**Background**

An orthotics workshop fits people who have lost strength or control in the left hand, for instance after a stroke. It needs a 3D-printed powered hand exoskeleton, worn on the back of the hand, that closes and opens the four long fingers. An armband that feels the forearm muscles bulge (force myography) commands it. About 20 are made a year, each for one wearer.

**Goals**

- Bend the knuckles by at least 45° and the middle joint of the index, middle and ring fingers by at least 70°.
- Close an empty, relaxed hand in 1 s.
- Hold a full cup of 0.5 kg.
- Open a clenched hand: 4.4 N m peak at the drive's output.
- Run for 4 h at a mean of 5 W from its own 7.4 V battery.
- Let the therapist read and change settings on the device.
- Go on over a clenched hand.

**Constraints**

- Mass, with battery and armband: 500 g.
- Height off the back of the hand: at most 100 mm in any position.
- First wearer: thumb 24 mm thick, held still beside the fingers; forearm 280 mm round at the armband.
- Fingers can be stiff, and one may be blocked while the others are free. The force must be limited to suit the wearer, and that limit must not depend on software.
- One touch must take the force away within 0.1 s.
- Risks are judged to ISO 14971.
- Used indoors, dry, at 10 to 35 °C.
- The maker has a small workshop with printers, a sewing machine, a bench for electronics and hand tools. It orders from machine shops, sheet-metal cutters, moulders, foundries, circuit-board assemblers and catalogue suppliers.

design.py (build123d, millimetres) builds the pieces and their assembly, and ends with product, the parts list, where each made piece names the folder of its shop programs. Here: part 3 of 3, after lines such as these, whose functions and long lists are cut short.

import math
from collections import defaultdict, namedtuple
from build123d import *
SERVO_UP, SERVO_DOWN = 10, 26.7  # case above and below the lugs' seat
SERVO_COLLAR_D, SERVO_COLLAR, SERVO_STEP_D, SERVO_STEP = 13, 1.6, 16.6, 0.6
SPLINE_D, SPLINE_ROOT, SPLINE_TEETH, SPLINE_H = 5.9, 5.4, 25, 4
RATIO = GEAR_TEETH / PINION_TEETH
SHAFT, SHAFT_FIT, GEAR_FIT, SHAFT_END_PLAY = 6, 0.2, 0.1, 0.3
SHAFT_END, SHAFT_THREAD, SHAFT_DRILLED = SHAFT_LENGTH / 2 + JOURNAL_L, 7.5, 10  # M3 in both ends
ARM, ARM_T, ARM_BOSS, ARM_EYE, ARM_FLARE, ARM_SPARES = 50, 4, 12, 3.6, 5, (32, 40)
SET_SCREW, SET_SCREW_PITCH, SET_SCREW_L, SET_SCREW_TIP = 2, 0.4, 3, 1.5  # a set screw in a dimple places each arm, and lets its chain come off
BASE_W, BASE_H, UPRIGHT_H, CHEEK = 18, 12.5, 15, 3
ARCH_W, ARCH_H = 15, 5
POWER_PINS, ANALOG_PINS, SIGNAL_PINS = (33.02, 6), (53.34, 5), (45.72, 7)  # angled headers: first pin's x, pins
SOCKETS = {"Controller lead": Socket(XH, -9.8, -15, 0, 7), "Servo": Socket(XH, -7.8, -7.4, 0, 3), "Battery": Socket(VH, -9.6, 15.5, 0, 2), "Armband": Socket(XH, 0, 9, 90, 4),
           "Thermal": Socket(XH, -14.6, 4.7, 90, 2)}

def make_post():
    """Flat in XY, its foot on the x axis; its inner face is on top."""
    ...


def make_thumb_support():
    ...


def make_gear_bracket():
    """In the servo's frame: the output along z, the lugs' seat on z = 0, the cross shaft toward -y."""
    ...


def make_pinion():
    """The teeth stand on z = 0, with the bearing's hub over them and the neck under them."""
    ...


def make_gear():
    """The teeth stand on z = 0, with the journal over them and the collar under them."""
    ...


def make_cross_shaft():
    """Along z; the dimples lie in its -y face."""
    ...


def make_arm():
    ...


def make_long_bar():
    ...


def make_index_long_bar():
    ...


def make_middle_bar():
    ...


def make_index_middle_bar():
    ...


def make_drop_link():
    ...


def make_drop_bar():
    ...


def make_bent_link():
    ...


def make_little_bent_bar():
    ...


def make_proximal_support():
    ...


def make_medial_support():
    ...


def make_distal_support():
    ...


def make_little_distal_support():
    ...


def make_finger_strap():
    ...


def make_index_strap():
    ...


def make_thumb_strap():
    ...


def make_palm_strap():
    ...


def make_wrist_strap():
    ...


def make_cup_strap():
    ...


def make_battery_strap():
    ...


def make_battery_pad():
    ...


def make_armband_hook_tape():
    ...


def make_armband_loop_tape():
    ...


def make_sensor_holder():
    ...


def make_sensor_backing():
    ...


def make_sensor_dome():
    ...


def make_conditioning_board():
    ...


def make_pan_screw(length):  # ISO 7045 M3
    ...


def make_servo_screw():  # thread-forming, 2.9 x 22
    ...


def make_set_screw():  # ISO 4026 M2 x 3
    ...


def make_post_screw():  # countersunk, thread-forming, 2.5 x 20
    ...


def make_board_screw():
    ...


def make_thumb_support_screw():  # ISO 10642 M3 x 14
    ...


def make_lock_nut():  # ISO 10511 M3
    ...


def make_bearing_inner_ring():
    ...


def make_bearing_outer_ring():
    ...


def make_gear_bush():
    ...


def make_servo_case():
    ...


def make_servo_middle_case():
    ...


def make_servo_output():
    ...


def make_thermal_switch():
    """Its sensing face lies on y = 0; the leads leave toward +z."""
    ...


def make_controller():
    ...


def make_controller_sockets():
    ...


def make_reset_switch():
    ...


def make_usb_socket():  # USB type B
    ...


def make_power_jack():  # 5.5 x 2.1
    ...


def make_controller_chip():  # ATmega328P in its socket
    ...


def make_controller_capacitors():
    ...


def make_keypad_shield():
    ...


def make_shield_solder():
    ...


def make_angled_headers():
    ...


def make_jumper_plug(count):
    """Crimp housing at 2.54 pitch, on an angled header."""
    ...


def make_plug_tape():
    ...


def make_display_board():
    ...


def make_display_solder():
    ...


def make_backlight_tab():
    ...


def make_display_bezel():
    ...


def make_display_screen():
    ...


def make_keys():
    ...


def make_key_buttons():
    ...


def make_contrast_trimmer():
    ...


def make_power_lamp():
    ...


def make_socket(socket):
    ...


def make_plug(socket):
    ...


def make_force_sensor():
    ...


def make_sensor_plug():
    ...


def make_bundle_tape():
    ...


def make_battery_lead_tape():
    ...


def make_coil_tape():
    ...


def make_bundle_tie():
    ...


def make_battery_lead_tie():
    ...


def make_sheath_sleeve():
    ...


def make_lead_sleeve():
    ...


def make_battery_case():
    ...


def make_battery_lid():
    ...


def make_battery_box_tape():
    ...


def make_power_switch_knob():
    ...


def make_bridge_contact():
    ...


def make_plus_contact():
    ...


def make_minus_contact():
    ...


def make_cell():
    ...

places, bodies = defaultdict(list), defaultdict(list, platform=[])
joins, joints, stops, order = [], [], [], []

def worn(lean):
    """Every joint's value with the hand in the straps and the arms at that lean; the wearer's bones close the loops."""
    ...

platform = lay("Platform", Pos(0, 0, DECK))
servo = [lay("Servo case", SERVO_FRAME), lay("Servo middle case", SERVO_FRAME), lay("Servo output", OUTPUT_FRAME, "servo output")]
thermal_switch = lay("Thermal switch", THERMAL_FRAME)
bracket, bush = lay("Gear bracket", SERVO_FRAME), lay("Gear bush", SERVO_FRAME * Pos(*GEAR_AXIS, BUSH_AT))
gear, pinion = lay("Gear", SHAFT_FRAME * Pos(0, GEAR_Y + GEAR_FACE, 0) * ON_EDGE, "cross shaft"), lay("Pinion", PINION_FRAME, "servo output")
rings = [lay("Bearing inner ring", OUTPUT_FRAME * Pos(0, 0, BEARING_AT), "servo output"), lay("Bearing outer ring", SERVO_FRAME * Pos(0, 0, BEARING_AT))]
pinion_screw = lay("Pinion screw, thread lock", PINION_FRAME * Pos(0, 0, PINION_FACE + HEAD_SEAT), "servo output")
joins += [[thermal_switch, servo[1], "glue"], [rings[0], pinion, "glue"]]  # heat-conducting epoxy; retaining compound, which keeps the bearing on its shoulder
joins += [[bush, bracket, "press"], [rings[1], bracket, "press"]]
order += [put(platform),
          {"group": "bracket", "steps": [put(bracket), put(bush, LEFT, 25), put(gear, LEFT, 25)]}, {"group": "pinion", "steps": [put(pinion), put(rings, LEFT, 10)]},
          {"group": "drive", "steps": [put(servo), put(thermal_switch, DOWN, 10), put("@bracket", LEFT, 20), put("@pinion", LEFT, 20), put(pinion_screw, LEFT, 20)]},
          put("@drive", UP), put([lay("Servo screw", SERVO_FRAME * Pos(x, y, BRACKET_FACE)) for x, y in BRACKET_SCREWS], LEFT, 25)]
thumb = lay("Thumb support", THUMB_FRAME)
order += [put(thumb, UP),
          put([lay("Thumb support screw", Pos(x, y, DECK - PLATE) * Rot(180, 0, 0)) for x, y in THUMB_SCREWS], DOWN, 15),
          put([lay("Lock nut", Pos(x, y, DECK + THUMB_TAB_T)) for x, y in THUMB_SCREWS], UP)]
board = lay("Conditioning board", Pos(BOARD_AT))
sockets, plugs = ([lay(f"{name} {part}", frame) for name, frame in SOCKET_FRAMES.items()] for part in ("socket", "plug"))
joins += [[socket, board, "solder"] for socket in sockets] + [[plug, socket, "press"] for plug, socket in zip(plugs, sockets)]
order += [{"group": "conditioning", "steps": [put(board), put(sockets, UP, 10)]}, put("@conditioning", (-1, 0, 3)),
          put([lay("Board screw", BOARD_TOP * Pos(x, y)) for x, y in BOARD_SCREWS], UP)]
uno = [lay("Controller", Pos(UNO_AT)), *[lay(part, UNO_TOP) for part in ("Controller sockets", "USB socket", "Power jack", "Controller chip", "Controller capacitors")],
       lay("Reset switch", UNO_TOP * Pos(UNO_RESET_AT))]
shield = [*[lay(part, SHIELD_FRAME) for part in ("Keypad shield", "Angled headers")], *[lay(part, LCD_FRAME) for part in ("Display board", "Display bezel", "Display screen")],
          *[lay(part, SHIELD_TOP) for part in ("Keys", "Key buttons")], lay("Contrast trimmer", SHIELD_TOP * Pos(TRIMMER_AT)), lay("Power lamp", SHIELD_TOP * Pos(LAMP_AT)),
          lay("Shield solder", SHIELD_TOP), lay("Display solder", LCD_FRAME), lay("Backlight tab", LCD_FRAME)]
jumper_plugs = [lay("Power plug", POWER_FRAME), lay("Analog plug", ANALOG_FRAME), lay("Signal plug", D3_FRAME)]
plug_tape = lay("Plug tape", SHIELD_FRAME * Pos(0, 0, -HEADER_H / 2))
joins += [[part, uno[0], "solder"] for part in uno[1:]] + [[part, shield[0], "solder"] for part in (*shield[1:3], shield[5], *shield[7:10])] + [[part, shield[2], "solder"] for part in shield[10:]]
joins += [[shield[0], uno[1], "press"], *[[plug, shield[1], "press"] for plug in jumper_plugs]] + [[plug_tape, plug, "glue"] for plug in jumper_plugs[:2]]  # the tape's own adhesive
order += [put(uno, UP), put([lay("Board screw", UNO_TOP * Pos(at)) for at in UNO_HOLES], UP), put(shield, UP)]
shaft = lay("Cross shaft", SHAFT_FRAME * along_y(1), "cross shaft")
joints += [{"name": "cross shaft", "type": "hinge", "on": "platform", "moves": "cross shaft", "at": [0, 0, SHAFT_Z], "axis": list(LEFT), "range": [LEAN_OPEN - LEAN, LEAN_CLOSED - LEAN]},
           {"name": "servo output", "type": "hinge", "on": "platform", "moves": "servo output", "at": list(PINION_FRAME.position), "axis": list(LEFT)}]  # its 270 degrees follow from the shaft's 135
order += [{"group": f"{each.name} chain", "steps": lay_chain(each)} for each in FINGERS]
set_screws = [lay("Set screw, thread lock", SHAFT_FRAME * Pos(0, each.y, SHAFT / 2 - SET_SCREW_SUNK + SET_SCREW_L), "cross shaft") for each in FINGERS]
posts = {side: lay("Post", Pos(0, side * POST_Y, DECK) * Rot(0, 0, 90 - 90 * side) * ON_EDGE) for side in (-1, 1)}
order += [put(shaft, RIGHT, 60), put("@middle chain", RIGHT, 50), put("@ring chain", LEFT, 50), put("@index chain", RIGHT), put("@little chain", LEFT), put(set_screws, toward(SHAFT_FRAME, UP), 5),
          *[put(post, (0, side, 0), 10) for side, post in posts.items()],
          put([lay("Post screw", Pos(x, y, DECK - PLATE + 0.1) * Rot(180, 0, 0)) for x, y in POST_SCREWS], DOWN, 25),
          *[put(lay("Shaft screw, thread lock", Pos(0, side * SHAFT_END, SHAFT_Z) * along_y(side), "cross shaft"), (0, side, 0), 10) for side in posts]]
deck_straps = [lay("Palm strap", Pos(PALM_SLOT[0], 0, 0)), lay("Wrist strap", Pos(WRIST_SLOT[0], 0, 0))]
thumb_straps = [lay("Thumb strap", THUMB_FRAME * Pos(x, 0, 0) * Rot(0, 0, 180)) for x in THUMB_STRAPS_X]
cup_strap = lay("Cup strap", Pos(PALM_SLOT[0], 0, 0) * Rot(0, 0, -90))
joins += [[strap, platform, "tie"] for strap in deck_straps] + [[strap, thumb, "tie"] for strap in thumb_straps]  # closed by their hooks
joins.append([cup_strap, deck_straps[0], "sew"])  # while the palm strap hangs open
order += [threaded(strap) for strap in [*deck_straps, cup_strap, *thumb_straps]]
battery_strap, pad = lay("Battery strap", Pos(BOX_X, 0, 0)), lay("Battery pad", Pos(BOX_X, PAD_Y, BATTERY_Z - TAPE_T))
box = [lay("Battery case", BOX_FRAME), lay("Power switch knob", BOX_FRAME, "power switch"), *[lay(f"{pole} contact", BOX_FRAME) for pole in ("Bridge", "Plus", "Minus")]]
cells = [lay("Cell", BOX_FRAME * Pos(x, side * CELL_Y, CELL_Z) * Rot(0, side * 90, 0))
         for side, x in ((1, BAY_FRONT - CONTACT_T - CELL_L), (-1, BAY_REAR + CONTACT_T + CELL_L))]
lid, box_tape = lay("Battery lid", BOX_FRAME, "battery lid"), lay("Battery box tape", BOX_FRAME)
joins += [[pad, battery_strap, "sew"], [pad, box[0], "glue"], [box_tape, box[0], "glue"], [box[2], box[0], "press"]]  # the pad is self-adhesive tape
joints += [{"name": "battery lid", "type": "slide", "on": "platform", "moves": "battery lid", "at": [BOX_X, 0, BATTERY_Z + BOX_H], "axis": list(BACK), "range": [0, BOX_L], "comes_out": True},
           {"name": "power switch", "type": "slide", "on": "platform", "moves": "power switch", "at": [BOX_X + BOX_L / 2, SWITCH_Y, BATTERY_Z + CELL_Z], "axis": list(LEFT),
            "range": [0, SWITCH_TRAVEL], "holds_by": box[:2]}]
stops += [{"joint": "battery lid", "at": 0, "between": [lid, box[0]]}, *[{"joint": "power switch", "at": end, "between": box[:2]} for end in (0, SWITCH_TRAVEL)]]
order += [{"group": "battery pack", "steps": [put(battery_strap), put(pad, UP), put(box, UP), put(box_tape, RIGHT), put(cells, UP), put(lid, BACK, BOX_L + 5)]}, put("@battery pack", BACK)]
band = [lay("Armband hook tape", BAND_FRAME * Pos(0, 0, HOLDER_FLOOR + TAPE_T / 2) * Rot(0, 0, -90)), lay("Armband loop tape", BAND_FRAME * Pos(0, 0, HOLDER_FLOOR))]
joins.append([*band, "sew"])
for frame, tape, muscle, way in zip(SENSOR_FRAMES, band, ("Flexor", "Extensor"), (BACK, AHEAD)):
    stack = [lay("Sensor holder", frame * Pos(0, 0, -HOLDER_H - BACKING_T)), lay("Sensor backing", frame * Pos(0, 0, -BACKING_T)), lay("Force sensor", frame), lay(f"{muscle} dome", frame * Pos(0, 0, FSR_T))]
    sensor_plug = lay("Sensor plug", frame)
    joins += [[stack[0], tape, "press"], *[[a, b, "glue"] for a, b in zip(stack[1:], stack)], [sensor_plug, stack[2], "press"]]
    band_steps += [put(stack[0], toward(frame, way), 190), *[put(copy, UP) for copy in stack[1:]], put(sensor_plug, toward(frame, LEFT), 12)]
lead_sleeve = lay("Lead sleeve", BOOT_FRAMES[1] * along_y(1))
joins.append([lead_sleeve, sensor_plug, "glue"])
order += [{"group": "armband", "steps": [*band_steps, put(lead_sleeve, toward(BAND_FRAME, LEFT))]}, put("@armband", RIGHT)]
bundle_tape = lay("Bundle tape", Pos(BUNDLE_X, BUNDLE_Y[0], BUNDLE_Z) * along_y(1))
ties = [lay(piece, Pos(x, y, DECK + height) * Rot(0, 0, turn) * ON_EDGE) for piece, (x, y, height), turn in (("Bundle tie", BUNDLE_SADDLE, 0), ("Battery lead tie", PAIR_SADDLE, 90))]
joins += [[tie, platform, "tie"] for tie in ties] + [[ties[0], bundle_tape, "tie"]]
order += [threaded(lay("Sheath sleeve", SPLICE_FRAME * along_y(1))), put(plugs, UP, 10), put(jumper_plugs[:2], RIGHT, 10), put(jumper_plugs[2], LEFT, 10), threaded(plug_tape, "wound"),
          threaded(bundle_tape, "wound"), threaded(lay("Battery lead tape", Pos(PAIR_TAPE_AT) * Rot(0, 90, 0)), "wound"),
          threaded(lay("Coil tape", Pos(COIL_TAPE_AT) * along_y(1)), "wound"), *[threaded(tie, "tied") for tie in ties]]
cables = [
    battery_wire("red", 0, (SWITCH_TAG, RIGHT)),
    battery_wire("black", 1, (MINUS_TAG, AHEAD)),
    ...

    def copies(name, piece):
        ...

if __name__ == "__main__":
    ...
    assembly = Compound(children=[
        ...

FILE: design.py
        *copies("Post", make_post()),  # Post
        *copies("Thumb support", make_thumb_support()),  # Thumb support
        *copies("Gear bracket", make_gear_bracket()),  # Gear bracket
        *copies("Pinion", make_pinion()),  # Pinion
        *copies("Gear", make_gear()),  # Gear
        *copies("Cross shaft", make_cross_shaft()),  # Cross shaft
        *copies("Arm", make_arm()),  # Arm
        *copies("Long bar", make_long_bar()),  # Long bar
        *copies("Index long bar", make_index_long_bar()),  # Index long bar
        *copies("Middle bar", make_middle_bar()),  # Middle bar
        *copies("Index middle bar", make_index_middle_bar()),  # Index middle bar
        *copies("Drop link", make_drop_link()),  # Drop link
        *copies("Drop bar", make_drop_bar()),  # Drop bar
        *copies("Bent link", make_bent_link()),  # Bent link
        *copies("Little bent bar", make_little_bent_bar()),  # Little bent bar
        *copies("Proximal support", make_proximal_support()),  # Proximal support
        *copies("Medial support", make_medial_support()),  # Medial support
        *copies("Distal support", make_distal_support()),  # Distal support
        *copies("Little distal support", make_little_distal_support()),  # Little distal support
        *copies("Finger strap", make_finger_strap()),  # Finger strap
        *copies("Index strap", make_index_strap()),  # Index strap
        *copies("Thumb strap", make_thumb_strap()),  # Thumb strap
        *copies("Palm strap", make_palm_strap()),  # Palm strap
        *copies("Wrist strap", make_wrist_strap()),  # Wrist strap
        *copies("Cup strap", make_cup_strap()),  # Cup strap
        *copies("Battery strap", make_battery_strap()),  # Battery strap
        *copies("Battery pad", make_battery_pad()),  # Battery pad
        *copies("Armband hook tape", make_armband_hook_tape()),  # Armband hook tape
        *copies("Armband loop tape", make_armband_loop_tape()),  # Armband loop tape
        *copies("Sensor holder", make_sensor_holder()),  # Sensor holder
        *copies("Sensor backing", make_sensor_backing()),  # Sensor backing
        *copies("Flexor dome", make_sensor_dome()),  # Flexor dome
        *copies("Extensor dome", make_sensor_dome()),  # Extensor dome
        *copies("Conditioning board", make_conditioning_board()),  # Conditioning board
        *copies("Pivot screw", make_pan_screw(16)),  # Pivot screw
        *copies("Node screw", make_pan_screw(20)),  # Node screw
        *copies("Set screw, thread lock", make_set_screw()),  # Set screw, thread lock
        *copies("Shaft screw, thread lock", make_pan_screw(6)),  # Shaft screw, thread lock
        *copies("Post screw", make_post_screw()),  # Post screw
        *copies("Pinion screw, thread lock", make_pan_screw(12)),  # Pinion screw, thread lock
        *copies("Servo screw", make_servo_screw()),  # Servo screw
        *copies("Board screw", make_board_screw()),  # Board screw
        *copies("Thumb support screw", make_thumb_support_screw()),  # Thumb support screw
        *copies("Lock nut", make_lock_nut()),  # Lock nut
        *copies("Bearing inner ring", make_bearing_inner_ring()),  # Bearing inner ring
        *copies("Bearing outer ring", make_bearing_outer_ring()),  # Bearing outer ring
        *copies("Gear bush", make_gear_bush()),  # Gear bush
        *copies("Thermal switch", make_thermal_switch()),  # Thermal switch
        *copies("Servo case", make_servo_case()),  # Servo case
        *copies("Servo middle case", make_servo_middle_case()),  # Servo middle case
        *copies("Servo output", make_servo_output()),  # Servo output
        *copies("Controller", make_controller()),  # Controller
        *copies("Controller sockets", make_controller_sockets()),  # Controller sockets
        *copies("USB socket", make_usb_socket()),  # USB socket
        *copies("Power jack", make_power_jack()),  # Power jack
        *copies("Controller chip", make_controller_chip()),  # Controller chip
        *copies("Controller capacitors", make_controller_capacitors()),  # Controller capacitors
        *copies("Reset switch", make_reset_switch()),  # Reset switch
        *copies("Keypad shield", make_keypad_shield()),  # Keypad shield
        *copies("Angled headers", make_angled_headers()),  # Angled headers
        *copies("Display board", make_display_board()),  # Display board
        *copies("Display bezel", make_display_bezel()),  # Display bezel
        *copies("Display screen", make_display_screen()),  # Display screen
        *copies("Backlight tab", make_backlight_tab()),  # Backlight tab
        *copies("Display solder", make_display_solder()),  # Display solder
        *copies("Shield solder", make_shield_solder()),  # Shield solder
        *copies("Keys", make_keys()),  # Keys
        *copies("Key buttons", make_key_buttons()),  # Key buttons
        *copies("Contrast trimmer", make_contrast_trimmer()),  # Contrast trimmer
        *copies("Power lamp", make_power_lamp()),  # Power lamp
        *copies("Power plug", make_jumper_plug(POWER_PINS[1])),  # Power plug
        *copies("Analog plug", make_jumper_plug(ANALOG_PINS[1])),  # Analog plug
        *copies("Signal plug", make_jumper_plug(1)),  # Signal plug
        *copies("Battery socket", make_socket(SOCKETS["Battery"])),  # Battery socket
        *copies("Servo socket", make_socket(SOCKETS["Servo"])),  # Servo socket
        *copies("Armband socket", make_socket(SOCKETS["Armband"])),  # Armband socket
        *copies("Controller lead socket", make_socket(SOCKETS["Controller lead"])),  # Controller lead socket
        *copies("Thermal socket", make_socket(SOCKETS["Thermal"])),  # Thermal socket
        *copies("Battery plug", make_plug(SOCKETS["Battery"])),  # Battery plug
        *copies("Servo plug", make_plug(SOCKETS["Servo"])),  # Servo plug
        *copies("Armband plug", make_plug(SOCKETS["Armband"])),  # Armband plug
        *copies("Controller lead plug", make_plug(SOCKETS["Controller lead"])),  # Controller lead plug
        *copies("Thermal plug", make_plug(SOCKETS["Thermal"])),  # Thermal plug
        *copies("Force sensor", make_force_sensor()),  # Force sensor
        *copies("Sensor plug", make_sensor_plug()),  # Sensor plug
        *copies("Lead sleeve", make_lead_sleeve()),  # Lead sleeve
        *copies("Sheath sleeve", make_sheath_sleeve()),  # Sheath sleeve
        *copies("Plug tape", make_plug_tape()),  # Plug tape
        *copies("Bundle tape", make_bundle_tape()),  # Bundle tape
        *copies("Battery lead tape", make_battery_lead_tape()),  # Battery lead tape
        *copies("Coil tape", make_coil_tape()),  # Coil tape
        *copies("Bundle tie", make_bundle_tie()),  # Bundle tie
        *copies("Battery lead tie", make_battery_lead_tie()),  # Battery lead tie
        *copies("Battery case", make_battery_case()),  # Battery case
        *copies("Battery lid", make_battery_lid()),  # Battery lid
        *copies("Battery box tape", make_battery_box_tape()),  # Battery box tape
        *copies("Power switch knob", make_power_switch_knob()),  # Power switch knob
        *copies("Bridge contact", make_bridge_contact()),  # Bridge contact
        *copies("Plus contact", make_plus_contact()),  # Plus contact
        *copies("Minus contact", make_minus_contact()),  # Minus contact
        *copies("Cell", make_cell()),  # Cell
    ])

    def made(names, material, finish, **more):
        return {name: {"folder": name.lower().replace(" ", "_"), "material": material, "finish": finish, **more} for name in names}

    def unit(name, parts):
        return {part: {"bought": name, "material": material, "finish": finish, "grams": grams} for part, (material, finish, grams) in parts.items()}

    BLACK = "black plastic"
    GRASP = [(0, 0.3), (45, 0.3), (90, 0.3), (90, 0.8), (45, 0.3), (0, 0.3), (-45, 0.3), (-45, 0.5)]  # lean and seconds: close, hold, open, rest
    SPLINE_TOP = SERVO_UP + SERVO_COLLAR + SPLINE_H
    pieces = {
        **made(["Platform"], "PETG", "white plastic"),
        **made(["Post", "Thumb support", "Long bar", "Index long bar", "Middle bar", "Index middle bar", "Drop link", "Drop bar",
                "Proximal support", "Medial support", "Distal support", "Little distal support"], "PLA", "white plastic"),
        **made(["Finger strap", "Index strap", "Thumb strap", "Palm strap", "Wrist strap", "Cup strap", "Battery strap", "Battery pad", "Armband hook tape", "Armband loop tape"], "fabric", "black fabric"),  # hook-and-loop tape
        **made(["Sensor holder", "Sensor backing"], "PLA", "#2e2e2c plastic"),
        **made(["Flexor dome"], "PLA", "#8a6a42 plastic", folder="sensor_dome"),
        **made(["Extensor dome"], "PLA", "#a3a396 plastic", folder="sensor_dome"),
        **made(["Pinion", "Gear"], "alloy steel 42CrMo4", "zinc steel"),
        **made(["Gear bracket", "Cross shaft", "Arm", "Bent link", "Little bent bar"], "aluminium 7075-T6", "white paint"),
        **made(["Conditioning board"], "FR4", "#b5b094 plastic"),
        "Pivot screw": {"bought": "ISO7045 M3x16"}, "Node screw": {"bought": "ISO7045 M3x20"}, "Shaft screw, thread lock": {"bought": "ISO7045 M3x6"}, "Pinion screw, thread lock": {"bought": "ISO7045 M3x12"},
        "Post screw": {"bought": "WOOD 2.5x20"}, "Servo screw": {"bought": "TAPPING 2.9x22"}, "Board screw": {"bought": "TAPPING 2.2x6.5"}, "Thumb support screw": {"bought": "ISO10642 M3x14"},
        "Lock nut": {"bought": "ISO10511 M3", "finish": "brass"}, "Set screw, thread lock": {"bought": "ISO4026 M2x3"},
        "Bearing inner ring": {"bought": "BEARING 688", "grams": 1.2}, "Bearing outer ring": {"bought": "BEARING 688", "grams": 2.8},
        **unit("plain bush 12 x 14 x 6, plastic, runs dry", {"Gear bush": ("pa6, with solid lubricant", "#55565a plastic", 0.35)}),
        **unit("miniature bimetal thermal switch 13.5 x 5.4 x 2.4, 50 C, opens when hot, 2 A, with leads", {"Thermal switch": ("pbt", "white plastic", 0.6)}),
        **unit("hobby servo standard 60 g, digital, metal gears, potentiometer, 270 deg, 2.45 N m, 7.4 V 3 A",
               {"Servo case": ("pa6, glass-filled", BLACK, 54), "Servo middle case": ("aluminium", "#1558b0 paint", 4), "Servo output": ("brass", "brass", 2)}),
        **unit("Arduino Uno R3 controller board, 7 to 12 V",
               {"Controller": ("glass-filled epoxy board", "#0b5a6b paint", 13), "Controller sockets": ("pbt", BLACK, 2.7),
                "USB socket": ("mild steel", "zinc steel", 3.2), "Power jack": ("pbt", BLACK, 1.5), "Controller chip": ("epoxy", BLACK, 3.6), "Controller capacitors": ("aluminium", "aluminium", 0.8),
                "Reset switch": ("pa6", "zinc steel", 0.2)}),
        **unit("LCD keypad shield 1602 for Arduino Uno, 5 V",
               {"Keypad shield": ("glass-filled epoxy board", BLACK, 15.5), "Angled headers": ("pbt", BLACK, 1),
                "Display board": ("glass-filled epoxy board", "#2c7d46 paint", 8.8), "Display bezel": ("mild steel", "black paint", 8),
                "Display screen": ("glass and acrylic light guide", "#1030f0 plastic, lit", 15), "Keys": ("pa6", "zinc steel", 1.5), "Key buttons": ("pom", BLACK, 0.2),
                "Contrast trimmer": ("pbt", "#2456c4 plastic", 0.8), "Power lamp": ("epoxy", "red plastic, lit", 0.02),
                "Backlight tab": ("acrylic", "white plastic", 0.1), "Display solder": ("tin", "zinc steel", 0.2), "Shield solder": ("tin", "zinc steel", 0.3)}),
        **unit("crimp housing 1x6, 2.54 mm pitch", {"Power plug": ("pbt", BLACK, 0.6)}),
        **unit("crimp housing 1x5, 2.54 mm pitch", {"Analog plug": ("pbt", BLACK, 0.5)}),
        **unit("crimp housing 1x1, 2.54 mm pitch", {"Signal plug": ("pbt", BLACK, 0.1)}),
        **{name: entry for what, s in SOCKETS.items() for part in ("socket", "plug")
           for name, entry in unit(f"JST {s.series.name} {part}, {s.pins} pins, {s.series.amps} A", {f"{what} {part}": ("pa6", BLACK, s.series.grams * s.pins)}).items()},
        **unit("force-sensitive resistor, round 18.3 mm, short tail, adhesive back", {"Force sensor": ("pet", "#6f6d5c plastic", 0.2)}),
        **unit("sensor plug 1x2, 2.54 mm pitch, sleeved", {"Sensor plug": ("pbt", BLACK, 0.4)}),
        **unit("heat-shrink sleeve, glue-lined", {"Lead sleeve": ("rubber", "black rubber", 0.6)}),
        **unit("heat-shrink sleeve 2.4", {"Sheath sleeve": ("rubber", "black rubber", 0.05)}),
        **{name: entry for name, grams in (("Plug tape", 0.7), ("Bundle tape", 0.8), ("Battery lead tape", 0.2), ("Coil tape", 0.3))
           for name, entry in unit(f"insulating tape, wound ({name.lower()})", {name: ("pvc", BLACK, grams)}).items()},
        **unit("insulating tape, a strip", {"Battery box tape": ("pvc", BLACK, 0.25)}),
        **{name: {"bought": "cable tie 2.5 x 100", "material": "pa6", "finish": BLACK, "grams": 0.15} for name in ("Bundle tie", "Battery lead tie")},
        **unit("battery holder with lid and 3 A switch, 2 x 18650, 92 x 43 x 22, 7.4 V",
               {"Battery case": ("abs", "#2b2b2d plastic", 22), "Battery lid": ("abs", "#4a4a4c plastic", 6.5), "Power switch knob": ("pom", BLACK, 0.1),
                "Bridge contact": ("spring steel", "nickel", 1.2), "Plus contact": ("spring steel", "nickel", 0.4), "Minus contact": ("spring steel", "nickel", 0.7)}),
        **unit("lithium-ion cell 18650, 3.7 V 3 Ah, with protection circuit", {"Cell": ("steel can", "#3a6fb0 plastic", 45)}),
    }
    pieces["Servo output"]["threads"] = [{"male": False, "d": 3, "pitch": 0.5, "from": [0, 0, SPLINE_TOP], "to": [0, 0, SPLINE_TOP - 7]}]
    pieces["Cross shaft"]["threads"] = [{"male": False, "d": 3, "pitch": 0.5, "from": [0, 0, side * SHAFT_END], "to": [0, 0, side * (SHAFT_END - SHAFT_THREAD)]} for side in (-1, 1)]
    pieces["Arm"]["threads"] = [{"male": False, "d": SET_SCREW, "pitch": SET_SCREW_PITCH, "from": [0, ARM_BOSS / 2, 0], "to": [0, (SHAFT + SHAFT_FIT) / 2, 0]}]

    product = {
        "name": "Hand exoskeleton with force-myography armband",
        "yearly": 20,
        "pieces": pieces,
        "bodies": dict(bodies),
        "joins": joins,
        "joints": joints,
        "stops": stops,
        "couples": [{"follows": "servo output", "drive": "cross shaft", "ratio": -RATIO, "between": [pinion, gear]}],
        # The servo stalls at 2.45 N m; the gears double it and lose a tenth. A third of that is taken to last
        "drives": [{"joint": "cross shaft", "by": [servo[0], servo[2]], "rated": 1.47, "peak": 4.4, "speed": 150, "brake": False}],
        "tools": [{"on": "Distal support-2", "at": list((places["Distal support"][1] * Pos(0, 0, ARCH_H - BASE_H - UPRIGHT_H / 2)).position), "payload_kg": 0.5}],
        "cables": cables,
        "order": order,
        "show": [{"light": True, "seconds": 0.3}, *[{"move": worn(lean), "seconds": seconds} for lean, seconds in ((-45, 1), *GRASP, *GRASP[:4])]],
        "stands": False,
        "mounted": [*deck_straps, battery_strap, band[0]],
        "spec": {"grams": 500, "volts": 7.4, "watts": 5, "loads": [{"joint": "cross shaft", "newton_metres": 4.4}]},
    }
